**Background**

Laboratories dry heat-sensitive powders, filter cakes and moulded samples that would spoil in a normal oven. They need a benchtop vacuum drying oven: the load sits warm in an evacuated chamber, so that water and solvents leave it at low temperature. The laboratory supplies its own vacuum pump. We plan 1,500 ovens a year.

**Goals**

- At least 48 litres of chamber, with at least four shelf levels. Each level takes dishes 45 mm high on an area of 360 x 320 mm, and carries 4 kg.
- Shelves reach 220 °C within 90 minutes.
- Pressure below 100 Pa with the pump running. Shut off, the chamber gains less than 4 kPa in 24 hours.
- Every shelf level can be seen with the door shut.
- The door opens at least 120°, and one hand closes and opens its fastening with no more than 45 N.
- Shelves come out without tools.

**Constraints**

- Stands on a bench 750 mm deep with its hoses behind it. No more than 900 mm wide, side leads included, and 610 mm high.
- No more than 63.5 kg, for two people to lift.
- Surfaces that people can touch stay below 60 °C in a 25 °C room.
- Supply: 110 V nominal, up to 120 V, from a 20 A outlet (NEMA 5-20), with no more than 16 A drawn continuously.
- Pump connection KF 25 (ISO 2861); air or inert gas enters through a 3/8 inch hose.
- Surfaces that vapour meets withstand water and ethanol, and wipe clean.
- Electrical safety to IEC 61010-1 and 61010-2-010.
- Works cost no more than 1,200 dollars.
- The maker is a sheet-metal and welding shop. It has no press that can draw large shells, and can pay only for low-cost moulds.

---

**What the air, the heat and the hand ask**

- Air presses on the door with 419 x 356 mm x 0.101 MPa = 15 kN over the chamber's mouth, and with 17 kN over the 0.168 m² inside the seal's lip.
- In a vacuum no air carries heat to the load. It must come by radiation and through metal.
- I design each shelf for 50 N and the door lever for 60 N, above what the brief asks.

**Fitting 54 litres on a bench**

1. **Chamber.** It is a box 419 wide, 356 high and 368 deep, with corners of radius 40: 54 litres. Five trays lie 53 mm apart, which leaves 51.5 mm above each tray's floor, between the rails, for the 45 mm dishes.

2. **Controls beside the chamber.** A band of controls under it, about 90 mm high, could also be made to fit with a smaller chamber. But every pipe joint and wire would then lie up to 440 mm deep in a low slot. Beside the chamber, a column 126 mm wide opens through a hatch of 396 x 434 mm, and everything in it is within reach. That saves labour on every oven.

3. **Insulation 50 mm thick.** Slabs of glass wool lap each other round the chamber. With 100 mm above and below, the oven would grow from 553 to 653 mm, over the limit.

**Holding off one bar**

4. **Ribbed 3 mm stainless steel.** A plain 3 mm back, clamped at its edges, would see roughly 530 MPa, well over twice the yield of 304. Plain 6 mm plate brings that to about 130 MPa, still no lower than the yield when hot, and weighs some 9 kg more than 3 mm with ribs. So 11 folded ribs, 25 mm high, stand on the walls and back, and 16 gussets close the wall ribs to two frames. The widest free strip is 104 mm: 0.101 x 104² / (2 x 3²) = 61 MPa, against a yield near 127 MPa at 260 °C.

5. **A stiff rim.** A 5 mm ring round the mouth reaches 17 mm out from the wall. It stiffens the rim and backs the gasket.

6. **A glass pane that seals by itself.** A pane clamped in the door would lie on the gasket only as squarely as hinges and latch hold it, and under vacuum it would drag the door inward. Instead it floats on four springs of 13.1 N/mm x 5.5 mm = 72 N each. It can follow the gasket by 2 mm, so the air load goes straight into the rim and not through the hinges. It can also lift by 5 mm, and so vents overpressure at 288 N / 0.168 m² = 17 mbar.

7. **Pane 12.7 mm thick.** As a plate supported at its edges it sees 0.37 x 0.101 x (356 / 12.7)² = 29 MPa. I allow 50 MPa for toughened glass; 10 mm would see 47 MPa, with hardly any margin.

8. **Gasket.** A thin silicone lip stands 2 mm proud and leans outward, so it folds under a light push and the air then presses it on the glass. Two beads beside it carry the pane.

9. **Latch.** A quarter turn of the lever sweeps a hook behind a headed pin. Its ramp of 16° is 24 x tan 16° = 6.9 mm deep at the mouth. The springs load the hook with 288 x 274 / 543.5 = 145 N. With friction, the shaft needs about 2.5 N·m, or 26 N at a hand 95 mm from its axis. A wave washer holds the lever where it is left.

**Heat without air**

10. **Heaters outside the walls.** Heated shelves would warm the load faster, but need live wires through the vacuum wall at every level and plugs on every shelf. Three mica bands, in six halves of 250 W, lie in the three bays that the ribs leave. At 110 V they give 1,500 W, so they have 110² / 1,500 = 8.07 ohms and draw 14.9 A at 120 V.

11. **Rails and trays as heat paths.** Each rail is a stainless channel with its web flat on the hot wall. On a plain angle a tray would tip once drawn out about half way, so the channel's upper lip reaches 14 mm out from the wall, 1.5 mm above the tray's edge, and keeps it level. The trays are aluminium, which spreads the heat. Telescopic slides for this heat would cost far more than ten bent channels; the cost aim decides for channels.

12. **Two guards.** A controller reads a sensor on the heated wall and pulses a solid-state relay. A separate cut-out opens at 290 °C if the relay fails closed.

**Pump and vent lines**

13. The 10 mm pump line nowhere rises on its way from the chamber to the KF 25 port, so condensate finds no dip to gather in. A ball valve shuts it, and a needle valve meters the vent. The gauge joins the chamber directly and reads with both valves shut.

**How the pieces are made**

- Cabinet, covers and door: steel DC01, 1.2 mm (base 2 mm, latch brackets 3 mm), laser cut, bent, spot welded and powder coated. At 1,500 a year this needs no large tools. Holes keep clear of bends.
- Side cover: turret punched, with one louvre tool.
- Chamber: two bent halves and a flat back, TIG welded where a torch can reach. The rim's ring comes in quarters, which nest on the sheet; their butt welds go right through and are dressed flush.
- Trays, hinge brackets and pane channels: laser cut and bent. Where two bends meet, the corner stays open.
- Hinge pins, spindle, latch sleeve and ports: turned. The hook is laser cut, and its ramp milled from one side.
- Heat sink: cut from an extruded section.
- Knobs: injection moulded ABS. Lever: compression moulded phenolic round steel inserts. Gasket: moulded silicone. Knobs and lever have draft.
- Bought: glass, heaters, insulation, valves, gauge, controller, relay, cut-out, switches, breaker, light, cord, feet and fasteners.

**Order of assembly**

1. Weld and coat the cabinet. Fit the front feet, electrical parts and insulation, then gauge and controller.
2. Weld the chamber with rim, ribs, rails and lines. Add the valves and leak-test it.
3. Fit heaters and sensors, slide the chamber in from behind on its legs, and bolt it down. Fit the rear feet, panel nuts and knobs, then the two pipes to the rear ports and the switches.
4. Fit the ports to the back cover, screw it on, and tighten the last two pipe nuts through the side hatch.
5. Fit gasket, trays and latch pin.
6. Build the door, set it on the bottom hinge, and add the top hinge and latch. Plug in the door light.
7. Adjust the latch pin, test, and close the hatch.

**Check against the brief**

- Volume: met, 54 litres against 48.
- Shelves: met, five levels with at least 51.5 mm above each floor between the rails, which stand 379 mm apart, and 359 mm of depth inside the rims. At 50 N a tray sees about 15 MPa, against a yield near 50 MPa for 5052 at 260 °C; whether it creeps at that heat has to be tested. They come out by hand. The rails' lips keep a drawn tray level: with 240 mm of it out, they hold down 50 x 64 / 117 = 27 N. But nothing stops a tray before it leaves its rails, so it must be held when drawn further. A stop that frees it when its front is raised has to be worked out.
- 220 °C within 90 minutes: to be tested. I estimate 240 °C on the trays at a setting of 250 °C, which the wall reaches in about an hour.
- Vacuum and leakage: to be tested.
- View: met. The window spans 155 mm above and below the middle; the trays lie within 119 mm of it.
- Door angle: met, 220° at its stop against 120°.
- Latch force: to be tested. I expect 22 to 37 N, depending on friction.
- Size: met. Depth 605 mm from lever to vent barb, width about 810 mm with the door light's lead, against 900, height 553 mm, against 610. The bench's depth leaves 145 mm for the hoses, less what the lever moves out for the guard pane.
- Mass: missed, at about 77 kg without the guard pane. The ribbed 3 mm chamber is the main cause. For each lift the door, about 14 kg, and the trays, about 3 kg, must come off, which leaves 77 - 14 - 3 = 60 kg. Does the buyer accept that?
- Touch temperature: missed at the window, which I expect near 100 °C at top heat; a warning label won't do. A guard pane must stand off in front, with room air rising behind it through slots too narrow for a finger; the gap that keeps it below 60 °C has to be worked out and tested. It adds over 1 kg to the door, and the lever, which swings over the window only about 40 mm in front of the door, must move out to leave room for the hand. The cabinet should stay near 45 °C, to be tested. The door's steel round the window has no insulation behind it; how hot it gets has to be worked out, and wool or a shield added there if it passes 60 °C.
- Supply: not yet shown. The heaters' 14.9 A and 0.2 A for controller and light make 15.1 A at 120 V, against 16 A, through a NEMA 5-20 plug. That leaves room for heaters 5% under their 8.07 ohms, but their order sets no such tolerance yet, and must.
- Ports: met, KF 25 and a barb for 3/8 inch hose.
- Water and ethanol: met by stainless steel, aluminium, silicone, PTFE and glass.
- Wiping: to be tested. Stitch welds would leave a thin gap between rail and wall, so each rail is welded to the wall all round. A trial must show how far these seams, 10 x 2 x (348 + 17.5) mm = 7.3 m, warp the walls. It must also show that the chamber's back seam, if welded from outside, goes right through and leaves no gap inside.
- Electrical safety: to be tested. The earthed cabinet and chamber, the breaker and the separate cut-out serve it.
- Cost: not costed. Bent sheet, plain rails and bought valves serve it. Parts, welding hours and the moulds for knobs, lever and gasket must be priced against the 1,200 dollars before release.

Three weak spots need tests first. The chamber's back seam may see about 100 MPa, which leaves little margin when hot. The door liner under the pane springs is only estimated, at 60 MPa with the door shut and 116 MPa with the pane fully lifted. With the relay failed closed, the hottest wall may reach about 336 °C before the cut-out opens.

The model that follows still lacks the guard pane, the lever moved out to suit it and the tray stops. I won't release it without them, nor before the buyer has answered on the mass.

design.py (build123d, millimetres) builds the pieces and their assembly, and ends with product, the parts list, where each made piece names the folder of its shop programs. Its other words: bodies: what moves as one, the first standing still; joins: how the copies of a body hold; joints: a tree, each at 0 in the pose drawn; stops: copies that meet at the end of a range; followers: pushed along until they touch; springs: their two ends; order: each copy with the way it comes from, and how far; show: about six seconds of the product at work; carries: the load of its use; yearly: how many are made in a year; spec: the ratings, loads, sizes and flows of such a product; harnesses: wires and cables with their ends, holds and runs, cut to length; fills: oil, gas, sand, potting or vacuum in a vessel, not drawn. Part 1 of 3:

FILE: design.py
"""Benchtop vacuum drying oven, 1.9 cu ft, 110 V 1500 W."""
from math import cos, radians, sin, tan

from build123d import *


# Cabinet. x = 0 is the middle of the door, y = 0 the cabinet's front; heights count from its middle.
WIDTH, DEPTH, HEIGHT, DOOR_W = 711, 440, 516, 585
FOOT_D, FOOT_H = 40, 30
TOP, RIGHT = HEIGHT / 2, DOOR_W / 2
LEFT, MIDDLE = RIGHT - WIDTH, FOOT_H + TOP
COLUMN = (LEFT - RIGHT) / 2
SHEET, BASE_T, FLANGE, FRONT_FLANGE = 1.2, 2, 18, 36
FLOOR, REAR = BASE_T - TOP, DEPTH - SHEET
PILOT, CLEAR, EDGE = 2.7, 4, 11  # holes for ST3.5 screws, and their distance from an edge
WELD_NUT_HOLE = {6: 8, 8: 10.5}  # take the collars of DIN 929 nuts
FEET = [(x, y) for y in (35, DEPTH - 35) for x in (-242, 242)]
PARTITION_END = 395  # the lines pass behind it
BACK_SCREWS = [(x, z) for x in (LEFT + EDGE, RIGHT - EDGE) for z in (-200, 0, 200)] + [(x, z) for x in (-200, 70) for z in (EDGE - TOP, TOP - EDGE)]
COVER_W, COVER_H = 428, 466  # service cover on the left wall
COVER_SCREWS = [(u * (COVER_W / 2 - 8), v * (COVER_H / 2 - 8)) for u in (-1, 1) for v in (-1, 0, 1)]
LOUVRE_L, LOUVRE_W, LOUVRE_H, LOUVRE_PITCH, LOUVRE_ROWS = 80, 12, 5, 22, 4
LOUVRES = [(u, v + LOUVRE_PITCH * k) for u in (-110, 0, 110) for v in (-160, 94) for k in range(LOUVRE_ROWS)]

# Chamber
CHAMBER_W, CHAMBER_H, CHAMBER_D, CHAMBER_R = 419, 356, 368, 40
WALL, WALL_BEND, RIM = 3, 4, 8  # the rim stands out in front of the cabinet
WALL_X, WALL_Z, BACK_Y = CHAMBER_W / 2 + WALL, CHAMBER_H / 2 + WALL, CHAMBER_D - RIM
SEAT, SEAT_T, SEAT_Y = 20, 5, -0.5  # the gasket's seat, which keeps it just off the paint and stiffens the rim
RIB_W, RIB_H, LONG_RIB, SHORT_RIB = 32, 25, CHAMBER_H, 272
GUSSET_H, GUSSET_LAP = 24, 25
BAY_Y, RIB_PITCH, BACK_RIB_PITCH = 174, 132, 105
RIB_Y = (BAY_Y - RIB_PITCH / 2, BAY_Y + RIB_PITCH / 2)
LEG_X, LEG_TOP, LEG_FOOT, LEG_L, LEG_BAR = WALL_X + RIB_H, -90, 33, 250, 28
LEG_BOLT_X, LEG_BOLT_PITCH = 258, 226
LEG_BOLTS = [(u * LEG_BOLT_X, BAY_Y + v * LEG_BOLT_PITCH / 2) for u in (-1, 1) for v in (-1, 1)]
TRAY_W, TRAY_D, TRAY_H, TRAY_T, TRAY_PITCH = 406, 362, 13, 1.5, 53
TRAY_Z = [k * TRAY_PITCH for k in range(-2, 3)]
RAIL_W, RAIL_L, RAIL_LIP, TRAY_PLAY = 20, 348, 14, 1.5  # the lip covers the tray's edge, even if the tray lies to one side
GASKET_OUT, GASKET_IN, GASKET_H, BEAD_R = 27, 3, 16, 2.4
LIP_H, LIP_ROOT, LIP_TIP = 18, 9, 0.7  # the shut pane folds the lip down to GASKET_H
SLAB, CABLE_WAY = 50, 18  # insulation
SLAB_X, SLAB_Z, FRONT_SLAB_Y, BACK_SLAB_Y, SLAB_FOOT = RIGHT - SHEET - SLAB, TOP - SHEET - SLAB, 3 * SHEET, REAR - SLAB, FLOOR + 25
BAND_W, BAND_T, BAND_GAP, BAND_Y = 76, 4, 30, (47, BAY_Y, 305)  # a two-piece heater is screwed tight round each bay between the ribs
LUG_W, LUG_T, LUG_OUT, LUG_PITCH = 14, 3, 8, 60
TERMINAL_Y, TERMINAL_Z, TERMINAL_W, TERMINAL_L = 16, 60, 14, 20
BAND_X, BAND_Z = WALL_X + BAND_T, WALL_Z + BAND_T
PROBE_Y, LIMITER_Y = BAY_Y + 8, BAND_Y[2]  # on the heated wall, between a heater's halves
PROBE_REACH, LIMITER_HOLES, CHAMBER_EARTH = 15, 32, (-175, -95)

# Door
DOOR_FRONT, DOOR_BACK = -68, -37
DOOR_LIP, DOOR_INSIDE = DOOR_BACK - SHEET, DOOR_FRONT + SHEET
WINDOW_W, WINDOW_H, WINDOW_R, LAP = 381, 310, 20, 12
OUTER_PANE_T, TAPE_T, PAD_T = 4, 1, 4
RETAINER_L, RETAINER_LAP, RETAINER_STUDS = 360, 10, [(-120, 16), (120, 16)]
LINER_SCREWS = [(u * (RIGHT - EDGE), z) for u in (-1, 1) for z in range(-230, 231, 92)] + [(x, v * (TOP - EDGE)) for v in (-1, 1) for x in (-258, -86, 86, 258)]
LINER_CLEAR, LINER_PLAY = 5, 3  # the liner drops on over all that the welded door strays
PANE_W, PANE_H, PANE_T = 460, 430, 12.7
PANE_Y = -GASKET_H - PANE_T / 2
STRIP_T, CHANNEL_T, CHANNEL_H, EDGE_STRIP_L = 2, 1.2, 14, PANE_W + 3
CHANNEL_W, CHANNEL_Z = PANE_T + 2 * (STRIP_T + CHANNEL_T), PANE_H / 2 + STRIP_T + CHANNEL_T
GUIDE_D, GUIDE_L, GUIDE_X, GUIDE_Z = 8, 25, 120, 227  # the pane floats on four sprung shoulder screws
GUIDE_PLAY, PANE_PLAY, PANE_FLOAT = 0.6, 1, 2  # it stands on the lower two, and grows into the slots at the upper two
GUIDES = [(u * GUIDE_X, z) for z in (PANE_PLAY - GUIDE_Z, GUIDE_Z) for u in (-1, 1)]
BRACKET_W, BRACKET_H, BRACKET_T = 24, 21, 2
SPRING_D, SPRING_WIRE, SPRING_COILS, SPRING_FREE = 13, 1.8, 5, 26.5  # 72 N each as fitted
SPRING_L, PANE_LIFT = GUIDE_L - PANE_FLOAT - BRACKET_T, PANE_Y - CHANNEL_W / 2 - DOOR_BACK
STIFFENER_W, STIFFENER_H, STIFFENER_L = 24, 18, 400
HINGE_W, HINGE_T, HINGE_H, HINGE_REACH, HINGE_X, HINGE_GAP = 52, 4, 38, 66, 259, 1
HINGE_Z, END_FLOAT = TOP + HINGE_GAP, 1.5  # the door's play under the top hinge
HINGE_SCREWS = [(HINGE_X + x, z) for z in (-238, 238) for x in (-15, 15)]
AXIS_X, AXIS_Y = 274, (DOOR_FRONT + DOOR_BACK) / 2
PIN_D, PIN_L, PIN_PLAY, BUSH_D, BLOCK_T = 8, 16, 0.08, 10, 5
DOOR_SWING, DOOR_STOP_AT = 220, 21  # a second pin in each hinge meets the door's face so far from the axis
DOOR_STOP = Vector(AXIS_X, AXIS_Y) + Vector(-DOOR_STOP_AT, DOOR_FRONT - AXIS_Y - (PIN_D - PIN_PLAY) / 2).rotate(Axis.Z, DOOR_SWING)
HINGE_PINS = [(AXIS_X, AXIS_Y), (DOOR_STOP.X, DOOR_STOP.Y)]
DOOR_CABLE_Z, SIDE_CABLE_Y, SIDE_CABLE_Z, GROMMET_HOLE, LARGE_HOLE = -239, 72, -247, 10, 14
SOCKET_D, SOCKET_DEPTH, LEAD_HOLE, LEAD_FLATS = 8, 13, 11, 10  # the light's plug socket and its lead's strain relief
LIGHT_X, LIGHT_L = WINDOW_W / 2 + LAP + 10, 280  # on the steel, shaded from the hot pane by the liner

# Latch
LATCH_X, LATCH_Z = -269.5, 21
HUB_D, LEVER_OUT, LEVER_DROP, LEVER_W = 28, 66, 113, 24
SPINDLE_D, SPINDLE_PLAY, SPINDLE_HEAD, SPINDLE_HEAD_L, SPINDLE_FLATS, SPINDLE_THREAD_L = 12, 0.06, 16, 60, 9, 11.5
CORE_D, CORE_L, CORE_AT = 8, 110, 52
SLEEVE_D, SLEEVE_SEAT, SLEEVE_PRESS, SLEEVE_SPIGOT = 22, 18, 0.06, 17  # the seat is knurled, and drawn plain
ANGLE_T, ANGLE_W, ANGLE_H, ANGLE_L = 3, 40, 25, 100
LATCH_ANGLE_Y, LATCH_ANGLE_Z = DOOR_LIP - SHEET - ANGLE_T, (LATCH_Z - 37, LATCH_Z + 19)
SHOULDER_Y, CAM_Y, CAM_T, WAVE_GAP, THRUST_T = DOOR_FRONT - 0.5, -29, 8, 1, 1
WAVE_T = 0.4  # the wave washer presses with 150 N in its gap
HOOK_R, HOOK_OUT, HOOK_PLAY, HOOK_MOUTH, HOOK_HUB = 24, 36, 1, 30, 11
RAMP_ANGLE, RAMP_START, RAMP_WALL = 16, 24, HOOK_HUB + 0.5
KEEPER_D, KEEPER_L, KEEPER_THREAD_L, KEEPER_HEAD, KEEPER_HEAD_H, KEEPER_SLOT, KEEPER_SLOT_H = 8, 43, 26, 16, 3, 2, 1.2
STOP_D, STOP_R = 10, 21
STOP_L = CAM_Y + CAM_T - LATCH_ANGLE_Y

# Control column
GAUGE_Z, CONTROLLER_Z, SWITCH_Z, VACUUM_Z, VENT_Z = 186, 80, 12, -64, -141
SWITCH_X = (COLUMN - 22, COLUMN + 22)  # power and light
ROCKER_PIVOT, ROCKER_TILT, ROCKER_BOSS_D, ROCKER_BOSS_L = 1.1, 16, 5, 12
PLUNGER_D, PLUNGER_L = 3, 4.5  # a sprung plunger in each rocker snaps over the crest of the contact blade
BLADE_CREST, BLADE_SLOPE, BLADE_L, BLADE_W, BLADE_T = 13, 25, 8, 6, 0.6  # the crest counts from the rocker's pivot
BLADE_FOOT = BLADE_CREST + BLADE_L / 2 * tan(radians(BLADE_SLOPE))
CLICK_WIRE, CLICK_L = 0.4, 7  # the plunger's spring: 8 coils, 9.5 free, 4.5 N as fitted
PLUNGER_REACH = (BLADE_CREST * cos(radians(BLADE_SLOPE)) - PLUNGER_D / 2) / cos(radians(BLADE_SLOPE + ROCKER_TILT / 2))
CLICK_SEAT = PLUNGER_L + CLICK_L - PLUNGER_REACH
VALVE_BALL, VALVE_PORT, VALVE_NUT, STEM_D, STEM_OUT = 17, 25, 16, 8, 50
SHAFT_D, SHAFT_FLAT, SHAFT_L = 6, 1.5, 12  # the stems end in a 6 mm D shaft
KNOB_D, KNOB_H, KNOB_WALL, WING_HUB, WING_L = 46, 20, 2.5, 32, 52
KNOB_BUSH_D, KNOB_BUSH_L, SET_SCREW_Z, KEY_HOLE = 14, KNOB_H - KNOB_WALL, 6, 4.5
KNOB_Y = SHAFT_L - STEM_OUT
# Lines and ports
BIG_TUBE, SMALL_TUBE, TUBE_WALL, BEND_RATIO, LINE_Y = 10, 6, 1, 2.5, 405
DROP_Z, PUMP_Z, BARB_Z, GAUGE_SOCKET = 18, VACUUM_Z, -213, 40  # the way to the pump nowhere rises
PORT_THREAD_L, SOCKET_L, CONE_ANGLE, CONE_MOUTH = 28, 7, 24, {SMALL_TUBE: 8.1, BIG_TUBE: 12.3}  # DIN 2353
KF_FLATS, KF_FLATS_L, BARB_FLATS = 24, 8, 16  # for a spanner
KF_D, KF_EDGE, KF_RECESS, KF_RECESS_H, KF_BACK, KF_NECK, KF_OUT = 40, 3, 26.2, 2.5, 15, 28, 20  # KF 25, ISO 2861
BARB_ROOT, BARB_CREST, BARB_PITCH, BARB_COLLAR, BARB_COLLAR_H, BARB_OUT = 9.5, 11.2, 7, 18, 4, 29  # for 3/8 inch hose
PORT_END = DEPTH - PORT_THREAD_L
VACUUM_HOLE, GAUGE_HOLE, VENT_HOLE = (165, 140), (-165, 140), (-140, VENT_Z)
# Electrical parts on the partition (y, z) and on the back cover (x, z)
SINK, DRIVER, STRIP = (240, 105), (90, -150), (290, -102)
EARTH, BOND, COVER_BOND, SIDE_BOND = (290, -170), (310, -205), (-325, -180), (220, -192)
SINK_L, SINK_H, SINK_BASE, SINK_FINS = 150, 45, 8, range(28, 65, 12)
SINK_HOLES, RELAY_HOLES, DRIVER_HOLES, POLE = 120, 47.6, 69, 11.5
SINK_SCREWS = [(SINK[0], SINK[1] + u * SINK_HOLES / 2) for u in (-1, 1)]
DRIVER_SCREWS = [(DRIVER[0], DRIVER[1] + u * DRIVER_HOLES / 2) for u in (-1, 1)]
STRIP_SCREWS = [(STRIP[0], STRIP[1] + u * 1.5 * POLE) for u in (-1, 1)]
LIGHT_HOLE, PROBE_HOLE, HEATER_HOLE = (25, -238), (378, 190), (378, -195)
BREAKER, CORD = (-383, -102), (-383, -172)
PLUG, PLUG_WAY = (-700, -130, 16 - MIDDLE), (1, 2, 0)

UP, DOWN = (Align.CENTER, Align.CENTER, Align.MIN), (Align.CENTER, Align.CENTER, Align.MAX)
EAST, WEST, FORE, AFT, ABOVE, BELOW = (1, 0, 0), (-1, 0, 0), (0, -1, 0), (0, 1, 0), (0, 0, 1), (0, 0, -1)


def chamber_line(hole, z, *ends):
    """Out of the back wall, across to the column at the height z, and on through the points (y, z)."""
    return [(hole[0], BACK_Y, hole[1]), (hole[0], LINE_Y, hole[1]), (COLUMN, LINE_Y, z), *[(COLUMN, *end) for end in ends]]


VACUUM_LINE = chamber_line(VACUUM_HOLE, DROP_Z, (VALVE_BALL, DROP_Z), (VALVE_BALL, VACUUM_Z + VALVE_PORT))
VENT_LINE = chamber_line(VENT_HOLE, VENT_Z, (VALVE_BALL + VALVE_PORT, VENT_Z))
GAUGE_LINE = chamber_line(GAUGE_HOLE, GAUGE_Z, (GAUGE_SOCKET, GAUGE_Z))
BARB_LINE = [(COLUMN, VALVE_BALL, VENT_Z - VALVE_PORT), (COLUMN, VALVE_BALL, BARB_Z), (COLUMN, PORT_END + SOCKET_L, BARB_Z)]
PUMP_LINE_L = PORT_END + SOCKET_L - VALVE_BALL - VALVE_PORT


def at(x, y, z):
    return [x, y, MIDDLE + z]


def place(x=0, y=0, z=0, facing=ABOVE, along=None):
    """A piece's place: its z axis is `facing`, its x axis `along`."""
    return Plane(at(x, y, z), x_dir=along or (ABOVE if facing[0] else EAST), z_dir=facing).location


def front(y):
    """The plane at y, seen from the front."""
    return Plane.XZ.offset(-y)


def folded(plane, outside, t, start, end, bend=None):
    """Sheet bent square, lying to the left of a line of corners, from start to end off the plane."""
    outside = [Vector(corner) for corner in outside]
    inward = [Vector(0, 0, t).cross((b - a).normalized()) for a, b in zip(outside, outside[1:])]
    inside = [corner + a + b for corner, a, b in zip(outside, [Vector(), *inward], [*inward, Vector()])]
    with BuildPart() as sheet:
        with BuildSketch(plane.offset(start)) as section:
            Polygon(*outside, *inside[::-1], align=None)
            for a, b, *corners in zip(inward, inward[1:], inside[1:], outside[1:]):
                for corner, radius in zip(corners if a.cross(b).Z > 0 else corners[::-1], (bend or t, (bend or t) + t)):
                    fillet(section.vertices().filter_by(lambda v: Vector(v) == corner), radius)
        extrude(amount=end - start, dir=plane.z_dir)
    return sheet.part


def turned(outside, inside=None):
    """A round piece from its outside and its bore, both as (diameter, z) from the same end."""
    inside = inside or [(0, outside[0][1]), (0, outside[-1][1])]
    with BuildPart() as piece:
        with BuildSketch(Plane.XZ):
            Polygon(*[(d / 2, z) for d, z in outside + inside[::-1]], align=None)
        revolve(axis=Axis.Z)
    return piece.part


def around_chamber(margin):
    return CHAMBER_W + 2 * margin, CHAMBER_H + 2 * margin, CHAMBER_R + margin


def block(x, y, z):
    with BuildPart() as box:
        with Locations((x[0], y[0], z[0])):
            Box(x[1] - x[0], y[1] - y[0], z[1] - z[0], align=Align.MIN)
    return box.part


def holes(plane, points, d, reach=5):
    with BuildPart() as pins:
        with BuildSketch(plane), Locations(*points):
            Circle(d / 2)
        extrude(amount=reach, both=True)
    return pins.part


# ---------------------------------------------------------------- cabinet

def make_shell():
    with BuildPart() as shell:
        add(folded(Plane.XY, [(LEFT + FLANGE, REAR), (LEFT, REAR), (LEFT, 0), (RIGHT, 0), (RIGHT, REAR), (RIGHT - FLANGE, REAR)], SHEET, -TOP, TOP))
        with BuildSketch(front(0)):
            RectangleRounded(*around_chamber(SEAT + 1.5))  # an air gap keeps the chamber's heat off the panel
            with Locations(*HINGE_SCREWS):
                Circle(3.3)
            with Locations((LATCH_X, LATCH_Z + HOOK_R)):
                Circle(4.5)
            with Locations((COLUMN, GAUGE_Z)):
                Circle(31.5)
            with Locations((COLUMN, CONTROLLER_Z)):
                Rectangle(68, 68)  # IEC 61554 cut-out for a 72 x 72 instrument
            with Locations(*[(x, SWITCH_Z) for x in SWITCH_X]):
                Rectangle(22, 28.5)
            with Locations((COLUMN, VACUUM_Z), (COLUMN, VENT_Z)):
                Circle(8.25)
        extrude(amount=-SHEET, mode=Mode.SUBTRACT)
        with BuildSketch(Plane.YZ.offset(LEFT)), Locations((DEPTH / 2, 0)):
            RectangleRounded(COVER_W - 32, COVER_H - 32, 10)
            with Locations(*COVER_SCREWS):
                Circle(PILOT / 2)
        extrude(amount=SHEET, mode=Mode.SUBTRACT)
        add(holes(front(REAR), BACK_SCREWS, PILOT), mode=Mode.SUBTRACT)
        add(holes(Plane.YZ.offset(RIGHT), [(SIDE_CABLE_Y, SIDE_CABLE_Z)], SOCKET_D + 0.3), mode=Mode.SUBTRACT)
    return shell.part


def deck(t, right_flanges, rear_flanges):
    """A flanged sheet that closes the shell from below; the hinge screws pass its tall front flange."""
    x0, x1, y0, y1, e = LEFT + SHEET, RIGHT - SHEET, SHEET, REAR, 2 * t
    with BuildPart() as sheet:
        add(block((x0 + e, x1 - e), (y0 + e, y1 - e), (-TOP, t - TOP)))
        add(folded(Plane.YZ, [(y0, FRONT_FLANGE - TOP), (y0, -TOP), (y0 + FLANGE, -TOP)], t, x0 + e, x1 - e))
        for start, end in rear_flanges:
            add(folded(Plane.YZ, [(y1 - FLANGE, -TOP), (y1, -TOP), (y1, FLANGE - TOP)], t, max(start, x0 + FLANGE), min(end, x1 - FLANGE)))
        add(folded(Plane.XZ, [(x0, FLANGE - TOP), (x0, -TOP), (x0 + FLANGE, -TOP)], t, e - y1, -y0 - e))
        for start, end in right_flanges:
            add(folded(Plane.XZ, [(x1 - FLANGE, -TOP), (x1, -TOP), (x1, FLANGE - TOP)], t, -min(end, y1 - e), -max(start, y0 + e)))
        add(holes(front(0), HINGE_SCREWS, WELD_NUT_HOLE[6]), mode=Mode.SUBTRACT)
        add(holes(front(REAR), BACK_SCREWS[6:], PILOT), mode=Mode.SUBTRACT)
    return sheet.part


def make_base():
    """The chamber's legs slide in through the gaps in its rear flange."""
    with BuildPart() as base:
        add(deck(BASE_T, [(0, SIDE_CABLE_Y - 10), (SIDE_CABLE_Y + 10, DEPTH)], [(LEFT, -LEG_X - LEG_FOOT - 5), (5 - LEG_X, LEG_X - 5)]))
        add(holes(Plane.XY.offset(FLOOR), FEET, 8.5), mode=Mode.SUBTRACT)
        add(holes(Plane.XY.offset(FLOOR), LEG_BOLTS, 7), mode=Mode.SUBTRACT)
    return base.part


def make_top():
    return mirror(deck(SHEET, [(0, DEPTH)], [(LEFT, RIGHT)]), Plane.XY)


def make_partition():
    x, ceiling, e = SHEET - RIGHT, TOP - SHEET, 2 * SHEET
    with BuildPart() as wall:
        add(folded(Plane.XZ, [(x - FLANGE, FLOOR), (x, FLOOR), (x, ceiling), (x - FLANGE, ceiling)], SHEET, -PARTITION_END, -7))
        add(block((-RIGHT, x), (SHEET + e, FLANGE), (FLOOR + e, ceiling - e)))
        add(folded(Plane.XY, [(-RIGHT, FLANGE), (-RIGHT, SHEET), (40 - RIGHT, SHEET)], SHEET, FRONT_FLANGE + 4 - TOP, TOP - FRONT_FLANGE - 4))  # carries the latch pin's bracket
        add(holes(front(0), [(LATCH_X, LATCH_Z + HOOK_R)], 9), mode=Mode.SUBTRACT)
        for points, d in ((SINK_SCREWS + DRIVER_SCREWS + STRIP_SCREWS, PILOT), ([LIGHT_HOLE, PROBE_HOLE], GROMMET_HOLE), ([HEATER_HOLE], LARGE_HOLE)):
            add(holes(Plane.YZ.offset(x), points, d), mode=Mode.SUBTRACT)
    return wall.part


def make_back_cover():
    with BuildPart() as cover:
        with BuildSketch(front(REAR)):
            with Locations(CORD):
                Circle(15.9 / 2)
                Rectangle(15.9, 14.3, mode=Mode.INTERSECT)
        cord_hole = extrude(amount=SHEET, dir=AFT, mode=Mode.PRIVATE)
        with BuildSketch(front(REAR)), Locations(((LEFT + RIGHT) / 2, 0)):
            RectangleRounded(WIDTH - 4, HEIGHT - 2, 3)
        extrude(amount=SHEET, dir=AFT)
        add(cord_hole, mode=Mode.SUBTRACT)
        for points, d in ((BACK_SCREWS, CLEAR), ([(COLUMN, PUMP_Z)], 16.5), ([(COLUMN, BARB_Z), BREAKER], 12.5)):
            add(holes(front(REAR), points, d), mode=Mode.SUBTRACT)
    return cover.part


def make_side_cover():
    l, w, h = LOUVRE_L / 2, LOUVRE_W / 2, LOUVRE_H
    with BuildPart() as hood:
        with BuildSketch(Plane.YZ):
            Polygon((-w, 0), (w, 0), (-w, h), align=None)
        extrude(amount=l, both=True)
        with BuildSketch(Plane.XZ.offset(w)):
            Polygon((-l, 0), (l, 0), (l - h, h), (h - l, h), align=None)
        extrude(amount=-2 * w, mode=Mode.INTERSECT)
    with BuildPart() as cover:
        Box(COVER_W, COVER_H, SHEET, align=UP)
        add(holes(Plane.XY, COVER_SCREWS, CLEAR), mode=Mode.SUBTRACT)
        with Locations(*[(u, v, SHEET) for u, v in LOUVRES]):
            add(hood.part)
        with Locations(*LOUVRES):
            add(hood.part, mode=Mode.SUBTRACT)
    return cover.part


# Soft slabs of glass wool lap each other all round the chamber
def wool(x, y, z, *cuts):
    with BuildPart() as slab:
        add(block(x, y, z))
        for cut in cuts:
            add(cut, mode=Mode.SUBTRACT)
    return slab.part


def line_beds(start=None):
    """The room that the three lines press into the wool behind the chamber."""
    for (_, a, b, *_), d in ((VACUUM_LINE, BIG_TUBE + 1), (VENT_LINE, SMALL_TUBE + 1), (GAUGE_LINE, SMALL_TUBE + 1)):
        with BuildPart(mode=Mode.PRIVATE) as bed:
            with BuildSketch(front(LINE_Y + d / 2)):
                SlotArc(Edge.make_line(a[::2], b[::2]), d)
            extrude(amount=LINE_Y + d / 2 - start if start else d, dir=FORE)
        yield bed.part


def make_side_slab():
    return wool((SLAB_X, SLAB_X + SLAB), (FRONT_SLAB_Y, BACK_SLAB_Y), (SLAB_FOOT, SLAB_Z))


def make_partition_slab():
    """Shuts the hot air out of the control column; it and the back slab close round the lines."""
    bracket = block((-RIGHT, ANGLE_W + 2 - RIGHT), (0, ANGLE_H + 3), [LATCH_Z + HOOK_R + v * (ANGLE_L / 2 + 1) for v in (-1, 1)])
    cables = holes(Plane.YZ.offset(-SLAB_X), [PROBE_HOLE, HEATER_HOLE], CABLE_WAY, SLAB)
    foot = holes(Plane.XY.offset(FLOOR), FEET[2:], 24, 36)
    return wool((-SLAB_X - SLAB, -SLAB_X), (FRONT_SLAB_Y, LINE_Y), (SLAB_FOOT, SLAB_Z), bracket, cables, foot, *line_beds())


def make_top_slab():
    return wool((SHEET - RIGHT, RIGHT - FLANGE - 1), (FRONT_SLAB_Y, BACK_SLAB_Y), (SLAB_Z, SLAB_Z + SLAB), holes(front(0), HINGE_SCREWS, 14, 11))


def make_floor_slab():
    wires = block((-RIGHT, RIGHT), (0, 24), (FLOOR, FLOOR + 12))
    return wool((0.5 - LEG_X, LEG_X - 0.5), (FRONT_SLAB_Y, BACK_SLAB_Y), (FLOOR, FLOOR + SLAB), wires, holes(Plane.XY.offset(FLOOR), FEET, 20, 22))


def make_back_slab():
    lap = block((-RIGHT, -SLAB_X), (0, LINE_Y), (-TOP, SLAB_Z))
    return wool((SHEET - RIGHT, RIGHT - FLANGE - 1), (BACK_SLAB_Y, REAR), (SLAB_FOOT, TOP - FLANGE - 1), lap, *line_beds(BACK_Y))


# ---------------------------------------------------------------- chamber

def make_chamber_half():
    return folded(Plane.XZ, [(0, -WALL_Z), (WALL_X, -WALL_Z), (WALL_X, WALL_Z), (0, WALL_Z)], WALL, -BACK_Y, RIM, CHAMBER_R)


def make_chamber_back():
    with BuildPart() as back:
        with BuildSketch():
            RectangleRounded(*around_chamber(WALL))
        extrude(amount=WALL)
        for points, d in (([VACUUM_HOLE], BIG_TUBE), ([GAUGE_HOLE, VENT_HOLE], SMALL_TUBE)):
            add(holes(Plane.XY, points, d + 0.1), mode=Mode.SUBTRACT)
    return back.part


def make_seat_ring():
    """A quarter of the ring: each is laid on its corner of the chamber as welded, and butt welded to the next."""
    with BuildPart() as ring:
        with BuildSketch():
            RectangleRounded(*around_chamber(SEAT))
            RectangleRounded(*around_chamber(WALL), mode=Mode.SUBTRACT)
            Rectangle(CHAMBER_W, CHAMBER_H, align=Align.MIN, mode=Mode.INTERSECT)
        extrude(amount=SEAT_T / 2, both=True)
    return ring.part


def rib(length):
    x = RIB_W / 2
    return folded(Plane.YZ, [(x, 0), (x, RIB_H), (-x, RIB_H), (-x, 0)], WALL, -length / 2, length / 2, WALL_BEND)


def make_long_rib():
    return rib(LONG_RIB)


def make_short_rib():
    return rib(SHORT_RIB)


def make_gusset():
    """Laps two ribs round a corner of the chamber, so that they close to a frame."""
    inner = CHAMBER_R + WALL
    with BuildPart() as gusset:
        with BuildSketch():
            for r, mode in ((inner + GUSSET_H, Mode.ADD), (inner, Mode.SUBTRACT)):
                with Locations((r, r)):
                    RectangleRounded(4 * r, 4 * r, r, align=Align.MAX, mode=mode)
            with Locations((-GUSSET_LAP, -GUSSET_LAP)):
                Rectangle(3 * inner, 3 * inner, align=Align.MIN, mode=Mode.INTERSECT)
        extrude(amount=WALL / 2, both=True)
    return gusset.part


def make_leg():
    """Its long foot is a skid, and keeps the chamber from tilting; it points outward, so that the heaters pass."""
    x, half, high = LEG_X + WALL, (RIB_PITCH + RIB_W) / 2, LEG_TOP - FLOOR
    with BuildPart() as leg:
        add(folded(Plane.XZ, [(LEG_X, FLOOR + LEG_BAR), (LEG_X, FLOOR), (LEG_X + LEG_FOOT, FLOOR)], WALL, -LEG_L / 2, LEG_L / 2, WALL_BEND))
        add(block((LEG_X, x), (-half, half), (FLOOR + LEG_BAR, LEG_TOP)))
        with BuildSketch(Plane.YZ.offset(x)), Locations((0, FLOOR + high / 2)):
            RectangleRounded(RIB_PITCH - RIB_W, high - 2 * LEG_BAR, 10)  # leaves little metal to carry heat down
        extrude(amount=-WALL, mode=Mode.SUBTRACT)
        add(holes(Plane.XY.offset(FLOOR), [(LEG_BOLT_X, v * LEG_BOLT_PITCH / 2) for v in (-1, 1)], WELD_NUT_HOLE[6]), mode=Mode.SUBTRACT)
    return leg.part


def make_rail():
    """Its web lies flat on the heated wall, and carries the heat to the tray; its upper lip keeps a drawn tray level."""
    top = TRAY_H + TRAY_PLAY + TRAY_T
    return folded(Plane.XZ, [(RAIL_LIP, top), (0, top), (0, -TRAY_T), (RAIL_W, -TRAY_T)], TRAY_T, -RAIL_L / 2, RAIL_L / 2)


def make_tray():
    x, y, e = TRAY_W / 2, TRAY_D / 2, 2 * TRAY_T
    with BuildPart() as tray:
        add(folded(Plane.XZ, [(-x, TRAY_H), (-x, 0), (x, 0), (x, TRAY_H)], TRAY_T, e - y, y - e))
        add(folded(Plane.YZ, [(-y, TRAY_H), (-y, 0), (y, 0), (y, TRAY_H)], TRAY_T, e - x, x - e))
        with Locations((0, 0, e)), GridLocations(0, TRAY_D - TRAY_T, 1, 2):  # front and back rims lap the corners
            Box(TRAY_W, TRAY_T, TRAY_H - e, align=UP)
    return tray.part


def make_gasket():
    """The thin lip leans outward, so that it folds easily and the air presses it on the pane; two beads carry the pane."""
    grip, groove, crown, lip = 0.15, RIM + SEAT_Y, GASKET_H + SEAT_Y - BEAD_R, LIP_H + SEAT_Y
    tip = LIP_ROOT + lip - crown
    with BuildPart() as gasket:
        with BuildSketch(mode=Mode.PRIVATE) as rim:
            RectangleRounded(*around_chamber(0))
        with BuildSketch(Plane.XZ), Locations((CHAMBER_W / 2, 0)):
            with BuildSketch(mode=Mode.PRIVATE) as section:
                with BuildLine():
                    Polyline((17, crown), (LIP_ROOT + 2, crown), (tip + LIP_TIP, lip - LIP_TIP), (tip, lip), (LIP_ROOT, crown), (-GASKET_IN, crown), (-GASKET_IN, 0),
                             (grip, 0), (grip, groove), (WALL - grip, groove), (WALL - grip, 0), (GASKET_OUT, 0), (GASKET_OUT, crown - 10))
                    RadiusArc((GASKET_OUT, crown - 10), (17, crown), -10)
                make_face()
                with Locations((2.7 - GASKET_IN, crown), (6, crown)):
                    Circle(BEAD_R)
            add(section.sketch)
        sweep(path=rim.sketch.face().outer_wire(), transition=Transition.RIGHT)
    return gasket.part


def tube(points, d):
    with BuildPart() as line:
        with BuildLine() as path:
            FilletPolyline(points, radius=BEND_RATIO * d)
        with BuildSketch(Plane(points[0], z_dir=Vector(points[1]) - Vector(points[0]))):
            Circle(d / 2)
            Circle(d / 2 - TUBE_WALL, mode=Mode.SUBTRACT)
        sweep(path=path.wire())
    return line.part


def make_vacuum_line():
    return tube(VACUUM_LINE, BIG_TUBE)


def make_pump_line():
    return ring(BIG_TUBE - 2 * TUBE_WALL, BIG_TUBE, PUMP_LINE_L)


def make_vent_line():
    return tube(VENT_LINE, SMALL_TUBE)


def make_barb_line():
    return tube(BARB_LINE, SMALL_TUBE)


def make_gauge_line():
    return tube(GAUGE_LINE, SMALL_TUBE)


def bulkhead(tube_d):
    """Outside and bore of a port's inner end: DIN 2353 light series, M16 x 1.5 for tube 10 and M12 x 1.5 for tube 6."""
    d, end, mouth, socket = tube_d + 6, -PORT_THREAD_L, CONE_MOUTH[tube_d], tube_d + 0.1
    cone = (mouth - socket) / 2 / tan(radians(CONE_ANGLE / 2))  # squeezes the cutting ring into the tube
    return ([(d - 2.4, end), (d, end + 1.2), (d, -3), (d - 2.2, -3), (d - 2.2, 0)],
            [(mouth, end), (socket, end + cone), (socket, end + SOCKET_L), (tube_d - 2 * TUBE_WALL, end + SOCKET_L)])


def with_flats(port, flats, length):
    with BuildPart() as piece:
        add(port)
        with GridLocations(0, flats + 4, 1, 2):
            Box(flats, 4, length, align=UP, mode=Mode.SUBTRACT)
    return piece.part


KF_FLANGE = [(KF_NECK, 0), (KF_NECK, KF_OUT - KF_EDGE - (KF_D - KF_NECK) / 2 * tan(radians(KF_BACK))), (KF_D, KF_OUT - KF_EDGE), (KF_D, KF_OUT)]
BARBS = [(BARB_COLLAR, 0), (BARB_COLLAR, BARB_COLLAR_H), (BARB_ROOT, BARB_COLLAR_H)] + [
    point for k in (3, 2, 1) for point in ((BARB_ROOT, BARB_OUT - k * BARB_PITCH), (BARB_CREST, BARB_OUT - k * BARB_PITCH + 1))] + [(BARB_ROOT - 0.5, BARB_OUT)]


def make_pump_port():
    outside, bore = bulkhead(BIG_TUBE)
    floor = KF_OUT - KF_RECESS_H
    return with_flats(turned(outside + KF_FLANGE, bore + [(bore[-1][0], floor), (KF_RECESS, floor), (KF_RECESS, KF_OUT)]), KF_FLATS, KF_FLATS_L)


def make_vent_barb():
    outside, bore = bulkhead(SMALL_TUBE)
    return with_flats(turned(outside + BARBS, bore + [(bore[-1][0], BARB_OUT)]), BARB_FLATS, BARB_COLLAR_H)


# ---------------------------------------------------------------- door

def make_door_skin():
    with BuildPart() as skin:
        add(folded(Plane.XY, [(FLANGE - RIGHT, DOOR_LIP), (-RIGHT, DOOR_LIP), (-RIGHT, DOOR_FRONT), (RIGHT, DOOR_FRONT), (RIGHT, DOOR_LIP), (RIGHT - FLANGE, DOOR_LIP)], SHEET, -TOP, TOP))
        with BuildSketch(front(DOOR_FRONT)):
            RectangleRounded(WINDOW_W, WINDOW_H, WINDOW_R)
            with Locations((LATCH_X, LATCH_Z)):
                Circle(SLEEVE_D / 2 + 0.15)  # carries the sleeve's front
        extrude(amount=-SHEET, mode=Mode.SUBTRACT)
        add(holes(front(DOOR_LIP), LINER_SCREWS, PILOT), mode=Mode.SUBTRACT)
        add(holes(front(DOOR_LIP), [(LATCH_X, LATCH_Z), (LATCH_X, LATCH_Z - STOP_R)], SLEEVE_SPIGOT + LINER_PLAY), mode=Mode.SUBTRACT)
        with BuildSketch(Plane.YZ.offset(RIGHT)), Locations((AXIS_Y, DOOR_CABLE_Z)):
            Circle(LEAD_HOLE / 2)
            Rectangle(LEAD_FLATS, LEAD_HOLE, mode=Mode.INTERSECT)
        extrude(amount=-SHEET, mode=Mode.SUBTRACT)
    return skin.part


def make_door_end():
    """A channel that closes the door at its top or bottom."""
    x, y = RIGHT - FLANGE - 0.5, DOOR_LIP - AXIS_Y
    with BuildPart() as channel:
        add(folded(Plane.YZ, [(y, TOP - FLANGE), (y, TOP), (-y, TOP), (-y, TOP - FLANGE)], SHEET, -x, x))
        with Locations((0, 0, TOP)):
            Box(DOOR_W - 2 * SHEET, 2 * y - 4 * SHEET, SHEET, align=DOWN)
        add(holes(Plane.XZ, LINER_SCREWS, PILOT, y), mode=Mode.SUBTRACT)
        add(holes(Plane.XY.offset(TOP), [(AXIS_X, 0)], BUSH_D + 0.5), mode=Mode.SUBTRACT)
    return channel.part


def make_door_liner():
    with BuildPart() as liner:
        with BuildSketch():
            RectangleRounded(DOOR_W - 2, HEIGHT - 2, 2)
            RectangleRounded(WINDOW_W + 2 * LAP, WINDOW_H + 2 * LAP, WINDOW_R, mode=Mode.SUBTRACT)
        extrude(amount=SHEET)
        for points, d in ((LINER_SCREWS, LINER_CLEAR), (GUIDES, 6.2), ([(LATCH_X, LATCH_Z)], SLEEVE_SPIGOT + LINER_PLAY), ([(LATCH_X, LATCH_Z - STOP_R)], STOP_D + LINER_PLAY)):
            add(holes(Plane.XY, points, d), mode=Mode.SUBTRACT)
    return liner.part


def make_door_stiffener():
    """Backs the liner under the pane's springs, and carries the nuts of their screws."""
    y = STIFFENER_W / 2
    with BuildPart() as channel:
        add(folded(Plane.YZ, [(-y, STIFFENER_H), (-y, 0), (y, 0), (y, STIFFENER_H)], SHEET, -STIFFENER_L / 2, STIFFENER_L / 2))
        add(holes(Plane.XY, [(u * GUIDE_X, 0) for u in (-1, 1)], WELD_NUT_HOLE[6]), mode=Mode.SUBTRACT)
    return channel.part


def make_glazing_tape():
    with BuildPart() as tape:
        with BuildSketch():
            RectangleRounded(WINDOW_W + 2 * LAP, WINDOW_H + 2 * LAP, LAP)
            RectangleRounded(WINDOW_W, WINDOW_H, WINDOW_R, mode=Mode.SUBTRACT)
        extrude(amount=TAPE_T)
    return tape.part


GLAZING_H = TAPE_T + OUTER_PANE_T + PAD_T


def make_glazing_retainer():
    """Holds the outer pane against the skin; the lower one is also its ledge."""
    with BuildPart() as retainer:
        add(folded(Plane.YZ, [(-RETAINER_LAP, GLAZING_H), (PAD_T, GLAZING_H), (PAD_T, 0), (24, 0)], SHEET, -RETAINER_L / 2, RETAINER_L / 2))
        add(holes(Plane.XY, RETAINER_STUDS, 7), mode=Mode.SUBTRACT)
    return retainer.part


def glazing_pad_section(squeeze=0.6):
    face = GLAZING_H - PAD_T - squeeze
    return [(-RETAINER_LAP, face), (0, face), (0, TAPE_T), (PAD_T, TAPE_T), (PAD_T, GLAZING_H), (-RETAINER_LAP, GLAZING_H)]


def profile(section, length):
    with BuildPart() as strip:
        with BuildSketch(Plane.YZ):
            Polygon(*section, align=None)
        extrude(amount=length / 2, both=True)
    return strip.part


def make_glazing_pad():
    return profile(glazing_pad_section(), RETAINER_L)


def glass(w, h, r, t):
    with BuildPart() as pane:
        with BuildSketch():
            RectangleRounded(w, h, r)
        extrude(amount=t)
    return pane.part


OUTER_PANE = (WINDOW_W + 2 * LAP, WINDOW_H + 2 * LAP, LAP, OUTER_PANE_T)
SEALING_PANE = (PANE_W, PANE_H, 5, PANE_T)


def make_outer_pane():
    return glass(*OUTER_PANE)


def make_sealing_pane():
    return glass(*SEALING_PANE)


def make_pane_channel():
    """Its end tabs keep the pane from walking sideways."""
    x, y, e = EDGE_STRIP_L / 2 + CHANNEL_T, CHANNEL_W / 2, 2 * CHANNEL_T
    with BuildPart() as channel:
        add(folded(Plane.YZ, [(-y, CHANNEL_H), (-y, 0), (y, 0), (y, CHANNEL_H)], CHANNEL_T, e - x, x - e))
        add(folded(Plane.XZ, [(-x, CHANNEL_H), (-x, 0), (x, 0), (x, CHANNEL_H)], CHANNEL_T, e - y, y - e))
    return channel.part


def edge_strip_section(grip=0.15):
    """Drawn a little into both the pane and its channel."""
    inner, outer, low = PANE_T / 2 - grip, PANE_T / 2 + STRIP_T + grip, CHANNEL_T + STRIP_T - CHANNEL_H
    half = [(inner, 0), (inner, low), (outer, low), (outer, 0), (outer - STRIP_T, STRIP_T)]
    return half + [(-y, z) for y, z in half[::-1]]


def make_edge_strip():
    return profile(edge_strip_section(), EDGE_STRIP_L)


def make_pane_bracket():
    """An ear on the pane's channel, between a spring and the head of its screw."""
    with BuildPart() as bracket:
        with BuildSketch() as ear:
            Rectangle(BRACKET_W, BRACKET_H, align=(Align.CENTER, Align.MIN))
            fillet(ear.vertices().group_by(Axis.Y)[-1], 8)
            with Locations((0, GUIDE_Z - CHANNEL_Z)):
                SlotCenterToCenter(2 * PANE_PLAY, GUIDE_D + GUIDE_PLAY, rotation=90, mode=Mode.SUBTRACT)
        extrude(amount=BRACKET_T / 2, both=True)
    return bracket.part


def make_pane_spring():
    return ring(SPRING_D - 2 * SPRING_WIRE, SPRING_D, SPRING_L)


def hinge_bracket(underside):
    z = underside + HINGE_T
    with BuildPart() as hinge:
        add(folded(Plane.YZ, [(0, z - HINGE_H), (0, z), (-HINGE_REACH, z)], HINGE_T, HINGE_X - HINGE_W / 2, HINGE_X + HINGE_W / 2, 1.25 * HINGE_T))
        fillet(hinge.edges().filter_by(Axis.Z).group_by(Axis.Y)[0] + hinge.edges().filter_by(Axis.Y).group_by(Axis.Z)[0], 3)
        add(holes(front(0), HINGE_SCREWS, 6.6), mode=Mode.SUBTRACT)
        add(holes(Plane.XY.offset(z), HINGE_PINS, PIN_D), mode=Mode.SUBTRACT)
    return hinge.part


def make_top_hinge():
    return hinge_bracket(HINGE_Z + END_FLOAT)


def make_bottom_hinge():
    return mirror(hinge_bracket(HINGE_Z), Plane.XY)


HINGE_PIN = [(PIN_D - PIN_PLAY, 0), (PIN_D - PIN_PLAY, PIN_L - 1), (PIN_D - PIN_PLAY - 1.2, PIN_L)]


def make_hinge_pin():
    return turned(HINGE_PIN)


def make_hinge_block():
    with BuildPart() as plate:
        with BuildSketch():
            with Locations((-8, 0)):
                RectangleRounded(44, 22, 3)
            Circle(BUSH_D / 2, mode=Mode.SUBTRACT)
        extrude(amount=BLOCK_T / 2, both=True)
    return plate.part


# ---------------------------------------------------------------- latch (z points to the user, y up)

JOURNAL_L, COLLAR_END = CAM_Y - SHOULDER_Y, SHOULDER_Y - LATCH_ANGLE_Y
FLATS_END = JOURNAL_L + CAM_T - 0.2
CORE_PLACE = Location((0, SPINDLE_HEAD / 2, CORE_AT), (90, 0, 0))
SPINDLE_END = JOURNAL_L + CAM_T + SPINDLE_THREAD_L
SPINDLE = [(6.2, -SPINDLE_END), (8, 0.9 - SPINDLE_END), (8, -FLATS_END - 2.5), (6.2, -FLATS_END - 2.5), (6.2, -FLATS_END), (SPINDLE_D - SPINDLE_PLAY, -FLATS_END),
           (SPINDLE_D - SPINDLE_PLAY, 0), (SPINDLE_HEAD, 0), (SPINDLE_HEAD, SPINDLE_HEAD_L - 1), (SPINDLE_HEAD - 2, SPINDLE_HEAD_L)]
SLEEVE_END = WAVE_GAP + THRUST_T - JOURNAL_L
SLEEVE = [(SLEEVE_SPIGOT - 0.6, SLEEVE_END), (SLEEVE_SPIGOT, SLEEVE_END + 0.3), (SLEEVE_SPIGOT, COLLAR_END - ANGLE_T - 3),
          (SLEEVE_SEAT + SLEEVE_PRESS, COLLAR_END - ANGLE_T - 1), (SLEEVE_SEAT + SLEEVE_PRESS, COLLAR_END), (SLEEVE_D, COLLAR_END), (SLEEVE_D, 0)]
KEEPER = [(KEEPER_D - 1.8, -KEEPER_L), (KEEPER_D, 0.9 - KEEPER_L), (KEEPER_D, 0), (KEEPER_HEAD - 2, 0), (KEEPER_HEAD, 1), (KEEPER_HEAD, KEEPER_HEAD_H - 0.5), (KEEPER_HEAD - 1, KEEPER_HEAD_H)]


def make_spindle():
    with BuildPart() as spindle:
        add(turned(SPINDLE))
        with Locations((0, 0, -JOURNAL_L)), GridLocations(0, SPINDLE_FLATS + 4, 1, 2):
            Box(SPINDLE_D, 4, CAM_T, align=DOWN, mode=Mode.SUBTRACT)
        add(holes(Plane.XZ, [(0, CORE_AT)], CORE_D, SPINDLE_HEAD), mode=Mode.SUBTRACT)
    return spindle.part


def make_lever_core():
    with BuildPart() as pin:
        Cylinder(CORE_D / 2, CORE_L, align=UP)
    return pin.part


def make_lever():
    top, tip = HUB_D / 2 - 1, -LEVER_DROP
    with BuildPart() as lever:
        with BuildSketch(Plane.YZ) as side:
            with BuildLine():
                Polyline((tip, LEVER_OUT - 24), (-30, LEVER_OUT - 29), (-HUB_D / 2 + 2, LEVER_OUT - 38), (top, LEVER_OUT - 38), (top, LEVER_OUT - 1))
                ThreePointArc((top, LEVER_OUT - 1), (tip / 3, LEVER_OUT + 1), (tip, LEVER_OUT - 2))
                Line((tip, LEVER_OUT - 2), (tip, LEVER_OUT - 24))
            make_face()
            fillet(side.vertices(), 9)
        extrude(amount=LEVER_W / 2, taper=1)
        fillet(lever.faces().sort_by(Axis.X)[-1].edges(), 8.5)
        mirror(about=Plane.YZ)
        with BuildSketch(Plane.XZ) as hub:
            Polygon((0, 0), (HUB_D / 2, 1.5), (top - 0.3, CORE_AT), (0, CORE_AT), align=None)
            fillet(hub.vertices().sort_by(Axis.X)[-1], 1.5)
        revolve(axis=Axis.Z)
        add([make_spindle(), CORE_PLACE * make_lever_core()], mode=Mode.SUBTRACT)
    return lever.part


def make_latch_bracket():
    """Lies in the door's rear corner, and locates both the sleeve and the stop pin."""
    x, y = SHEET - RIGHT, LATCH_ANGLE_Y + ANGLE_T
    with BuildPart() as bracket:
        add(folded(Plane.XY, [(x + ANGLE_W, y), (x, y), (x, y - ANGLE_H)], ANGLE_T, *LATCH_ANGLE_Z))
        for z, d in ((LATCH_Z, SLEEVE_SEAT), (LATCH_Z - STOP_R, STOP_D + 0.2)):
            add(holes(front(y), [(LATCH_X, z)], d), mode=Mode.SUBTRACT)
    return bracket.part


def make_pin_bracket():
    """Leads the pull of the hook into a corner of the thin sheet."""
    x, y, z = SHEET - RIGHT, 2 * SHEET, LATCH_Z + HOOK_R
    with BuildPart() as bracket:
        add(folded(Plane.XY, [(x, y + ANGLE_H), (x, y), (x + ANGLE_W, y)], ANGLE_T, z - ANGLE_L / 2, z + ANGLE_L / 2))
        add(holes(front(y), [(LATCH_X, z)], WELD_NUT_HOLE[8]), mode=Mode.SUBTRACT)
    return bracket.part


def make_latch_sleeve():
    return turned(SLEEVE, [(SPINDLE_D, SLEEVE_END), (SPINDLE_D, 0)])


def ramp_plane():
    """The slope that draws the door in; x runs down it toward the hook's mouth."""
    return Plane(Pos(0, 0, CAM_T) * Rot(0, 0, HOOK_MOUTH - 90) * Pos(-RAMP_START, 0, 0) * Rot(0, RAMP_ANGLE, 0))


def hook_outline():
    def sector(r, start, end):
        return Circle(r, mode=Mode.PRIVATE) & Polygon((0, 0), *[(2 * r * cos(radians(a)), 2 * r * sin(radians(a))) for a in (start, (start + end) / 2, end)], align=None, mode=Mode.PRIVATE)

    with BuildSketch() as hook:
        add([sector(HOOK_R, 100, 200), sector(HOOK_R, 250, 322)])
        with Locations((STOP_D / 2, STOP_D / 2)):  # its two shoulders meet the stop pin a quarter turn apart
            Rectangle(2 * HOOK_R, 2 * HOOK_R, align=Align.MAX, mode=Mode.SUBTRACT)
        Circle(HOOK_R - KEEPER_HEAD / 2 - 1)
        add(sector(HOOK_R, -25, HOOK_MOUTH), mode=Mode.SUBTRACT)
        Circle(HOOK_HUB)
        add(sector(HOOK_OUT, HOOK_MOUTH, 115))
        SlotArc(CenterArc((0, 0), HOOK_R, 20, 72, mode=Mode.PRIVATE), KEEPER_D + 2 * HOOK_PLAY, mode=Mode.SUBTRACT)
        fillet(hook.vertices(), 1)
        add(Circle(SPINDLE_D / 2 + 0.05, mode=Mode.PRIVATE) & Rectangle(2 * SPINDLE_D, SPINDLE_FLATS + 0.1, mode=Mode.PRIVATE), mode=Mode.SUBTRACT)
    return hook.sketch


def make_hook_cam():
    with BuildPart() as cam:
        extrude(hook_outline(), CAM_T, dir=ABOVE)
        with Locations(ramp_plane()), Locations((0, RAMP_WALL)):
            Box(HOOK_OUT, HOOK_OUT, CAM_T, align=Align.MIN, mode=Mode.SUBTRACT)
    return cam.part


def make_latch_pin():
    with BuildPart() as pin:
        add(turned(KEEPER))
        with Locations((0, 0, KEEPER_HEAD_H)):
            Box(KEEPER_HEAD, KEEPER_SLOT, KEEPER_SLOT_H, align=DOWN, mode=Mode.SUBTRACT)
    return pin.part


def make_stop_pin():
    with BuildPart() as pin:
        Cylinder(STOP_D / 2, STOP_L, align=UP)
    return pin.part

# ---------------------------------------------------------------- knobs

def stem_section():
    with BuildSketch() as flat:
        Circle(SHAFT_D / 2)
        with Locations((0, SHAFT_FLAT)):
            Rectangle(2 * SHAFT_D, SHAFT_D, align=(Align.CENTER, Align.MIN), mode=Mode.SUBTRACT)
    return flat.sketch


def cross_drilled(part, d):
    with BuildPart() as piece:
        add(part)
        with Locations(Plane((0, 0, SET_SCREW_Z), z_dir=AFT)):
            Cylinder(d / 2, KNOB_D, align=UP, mode=Mode.SUBTRACT)
    return piece.part


def make_knob_bush():
    """Knurled outside and moulded in; its set screw bears on the stem's flat."""
    return cross_drilled(ring(SHAFT_D, KNOB_BUSH_D, KNOB_BUSH_L), 4)


def knob(outside):
    """A hollow cap with a boss round the bush."""
    ceiling, hollow = KNOB_BUSH_L, offset(outside, -KNOB_WALL, mode=Mode.PRIVATE)
    with BuildPart() as cap:
        extrude(outside, KNOB_H, taper=3)
        fillet(cap.faces().sort_by(Axis.Z)[-1].edges(), 2)
        extrude(hollow, ceiling, taper=3, mode=Mode.SUBTRACT)
        Cone(KNOB_BUSH_D / 2 + 2, KNOB_BUSH_D / 2 + 2.2, ceiling, align=UP)
        fillet(cap.edges().filter_by_position(Axis.Z, ceiling - 0.1, ceiling + 0.1), 0.7)
        Cylinder(KNOB_BUSH_D / 2, ceiling, align=UP, mode=Mode.SUBTRACT)
    return cap.part


def vent_cap():
    with BuildSketch() as lobes:
        Circle(KNOB_D / 2)
        with PolarLocations(KNOB_D / 2 + 4.5, 8, 22.5):
            Circle(6.5, mode=Mode.SUBTRACT)
        fillet(lobes.vertices(), 4)
    return knob(lobes.sketch)


def vacuum_cap():
    with BuildSketch() as wing:
        Circle(WING_HUB / 2)
        SlotOverall(WING_L, 12)
        fillet(wing.vertices().filter_by(lambda v: abs(v.X) < WING_HUB / 2), 6)
    return knob(wing.sketch)


def make_vent_knob():
    return cross_drilled(vent_cap(), KEY_HOLE)


def make_vacuum_knob():
    return cross_drilled(vacuum_cap(), KEY_HOLE)


# ---------------------------------------------------------------- bought parts

def screw(d, length, head, high, recess):
    with BuildPart() as piece:
        Cylinder(head / 2, high, align=UP)
        fillet(piece.edges().group_by(Axis.Z)[-1], 0.7 * high)
        Cylinder(d / 2, length, align=DOWN)
        with BuildSketch(Plane.XY.offset(high)):
            if recess:
                RegularPolygon(recess / 2, 6, major_radius=False)
            else:
                Rectangle(0.5 * head, 0.12 * head)
                Rectangle(0.12 * head, 0.5 * head)
        extrude(amount=-0.6 * high, mode=Mode.SUBTRACT)
    return piece.part


def nut(d, flats, high, flange=0):
    with BuildPart() as piece:
        with BuildSketch():
            RegularPolygon(flats / 2, 6, major_radius=False)
        extrude(amount=high)
        if flange:
            Cylinder(flange / 2, 1.1, align=UP)
        Cylinder(d / 2, high, align=UP, mode=Mode.SUBTRACT)
    return piece.part


def ring(bore, outside, high):
    return turned([(outside, 0), (outside, high)], [(bore, 0), (bore, high)])


def make_set_screw():
    with BuildPart() as piece:
        Cylinder(2, 6, align=DOWN)
        with BuildSketch():
            RegularPolygon(1, 6, major_radius=False)
        extrude(amount=-2.5, mode=Mode.SUBTRACT)
    return piece.part


def make_cam_nut():
    return nut(8, 13, 6.8) + ring(8, 12, 9.2)


def weld_nut(d, flats, high):
    return nut(d, flats, high) + Pos(0, 0, -0.7) * ring(d, WELD_NUT_HOLE[d] - 0.1, 0.7)


def socket_head(d, high, recess):
    with BuildPart() as head:
        add(turned([(d, 0), (d, high - 0.5), (d - 1, high)]))
        with BuildSketch(Plane.XY.offset(high)):
            RegularPolygon(recess / 2, 6, major_radius=False)
        extrude(amount=-0.6 * high, mode=Mode.SUBTRACT)
    return head.part


def make_band_screw():
    return socket_head(8.5, 5, 4) + turned([(3.8, -45), (5, -44.4), (5, 0)])


def make_shoulder_screw():  # ISO 7379
    return Pos(0, 0, GUIDE_L) * socket_head(13, 5.5, 4) + turned([(4.8, -11), (6, -10.4), (6, -2.6), (4.6, -2.6), (4.6, 0), (GUIDE_D, 0), (GUIDE_D, GUIDE_L)])


def make_wave_washer():
    rise = (WAVE_GAP - WAVE_T) / 2
    rims = [Edge.make_spline([(d / 2 * cos(a), d / 2 * sin(a), rise * (1 + cos(3 * a))) for a in map(radians, range(0, 360, 10))], periodic=True) for d in (12.2, 18)]
    with BuildPart() as washer:
        extrude(Face.make_surface_from_curves(*rims), amount=WAVE_T, dir=ABOVE)
    return washer.part


def make_weld_stud():
    return turned([(6.5, 0), (6.5, 0.75), (6, 1), (5, 1), (5, 15.5), (4, 16)])


def make_hinge_bush():
    oversize = BUSH_D + 0.05
    return turned([(15, 0), (15, HINGE_GAP), (oversize, HINGE_GAP), (oversize, 7.5)], [(PIN_D, 0), (PIN_D, 7.5)])


def union_nut(tube_d):
    """With its cutting ring; the port's end lies on z = 0."""
    return nut(tube_d + 6, tube_d + 9, 8) + Pos(0, 0, -6) * nut(tube_d, tube_d + 9, 6)


def make_foot():
    return turned([(FOOT_D - 9, -FOOT_H), (FOOT_D - 6, 2 - FOOT_H), (FOOT_D, -2)])
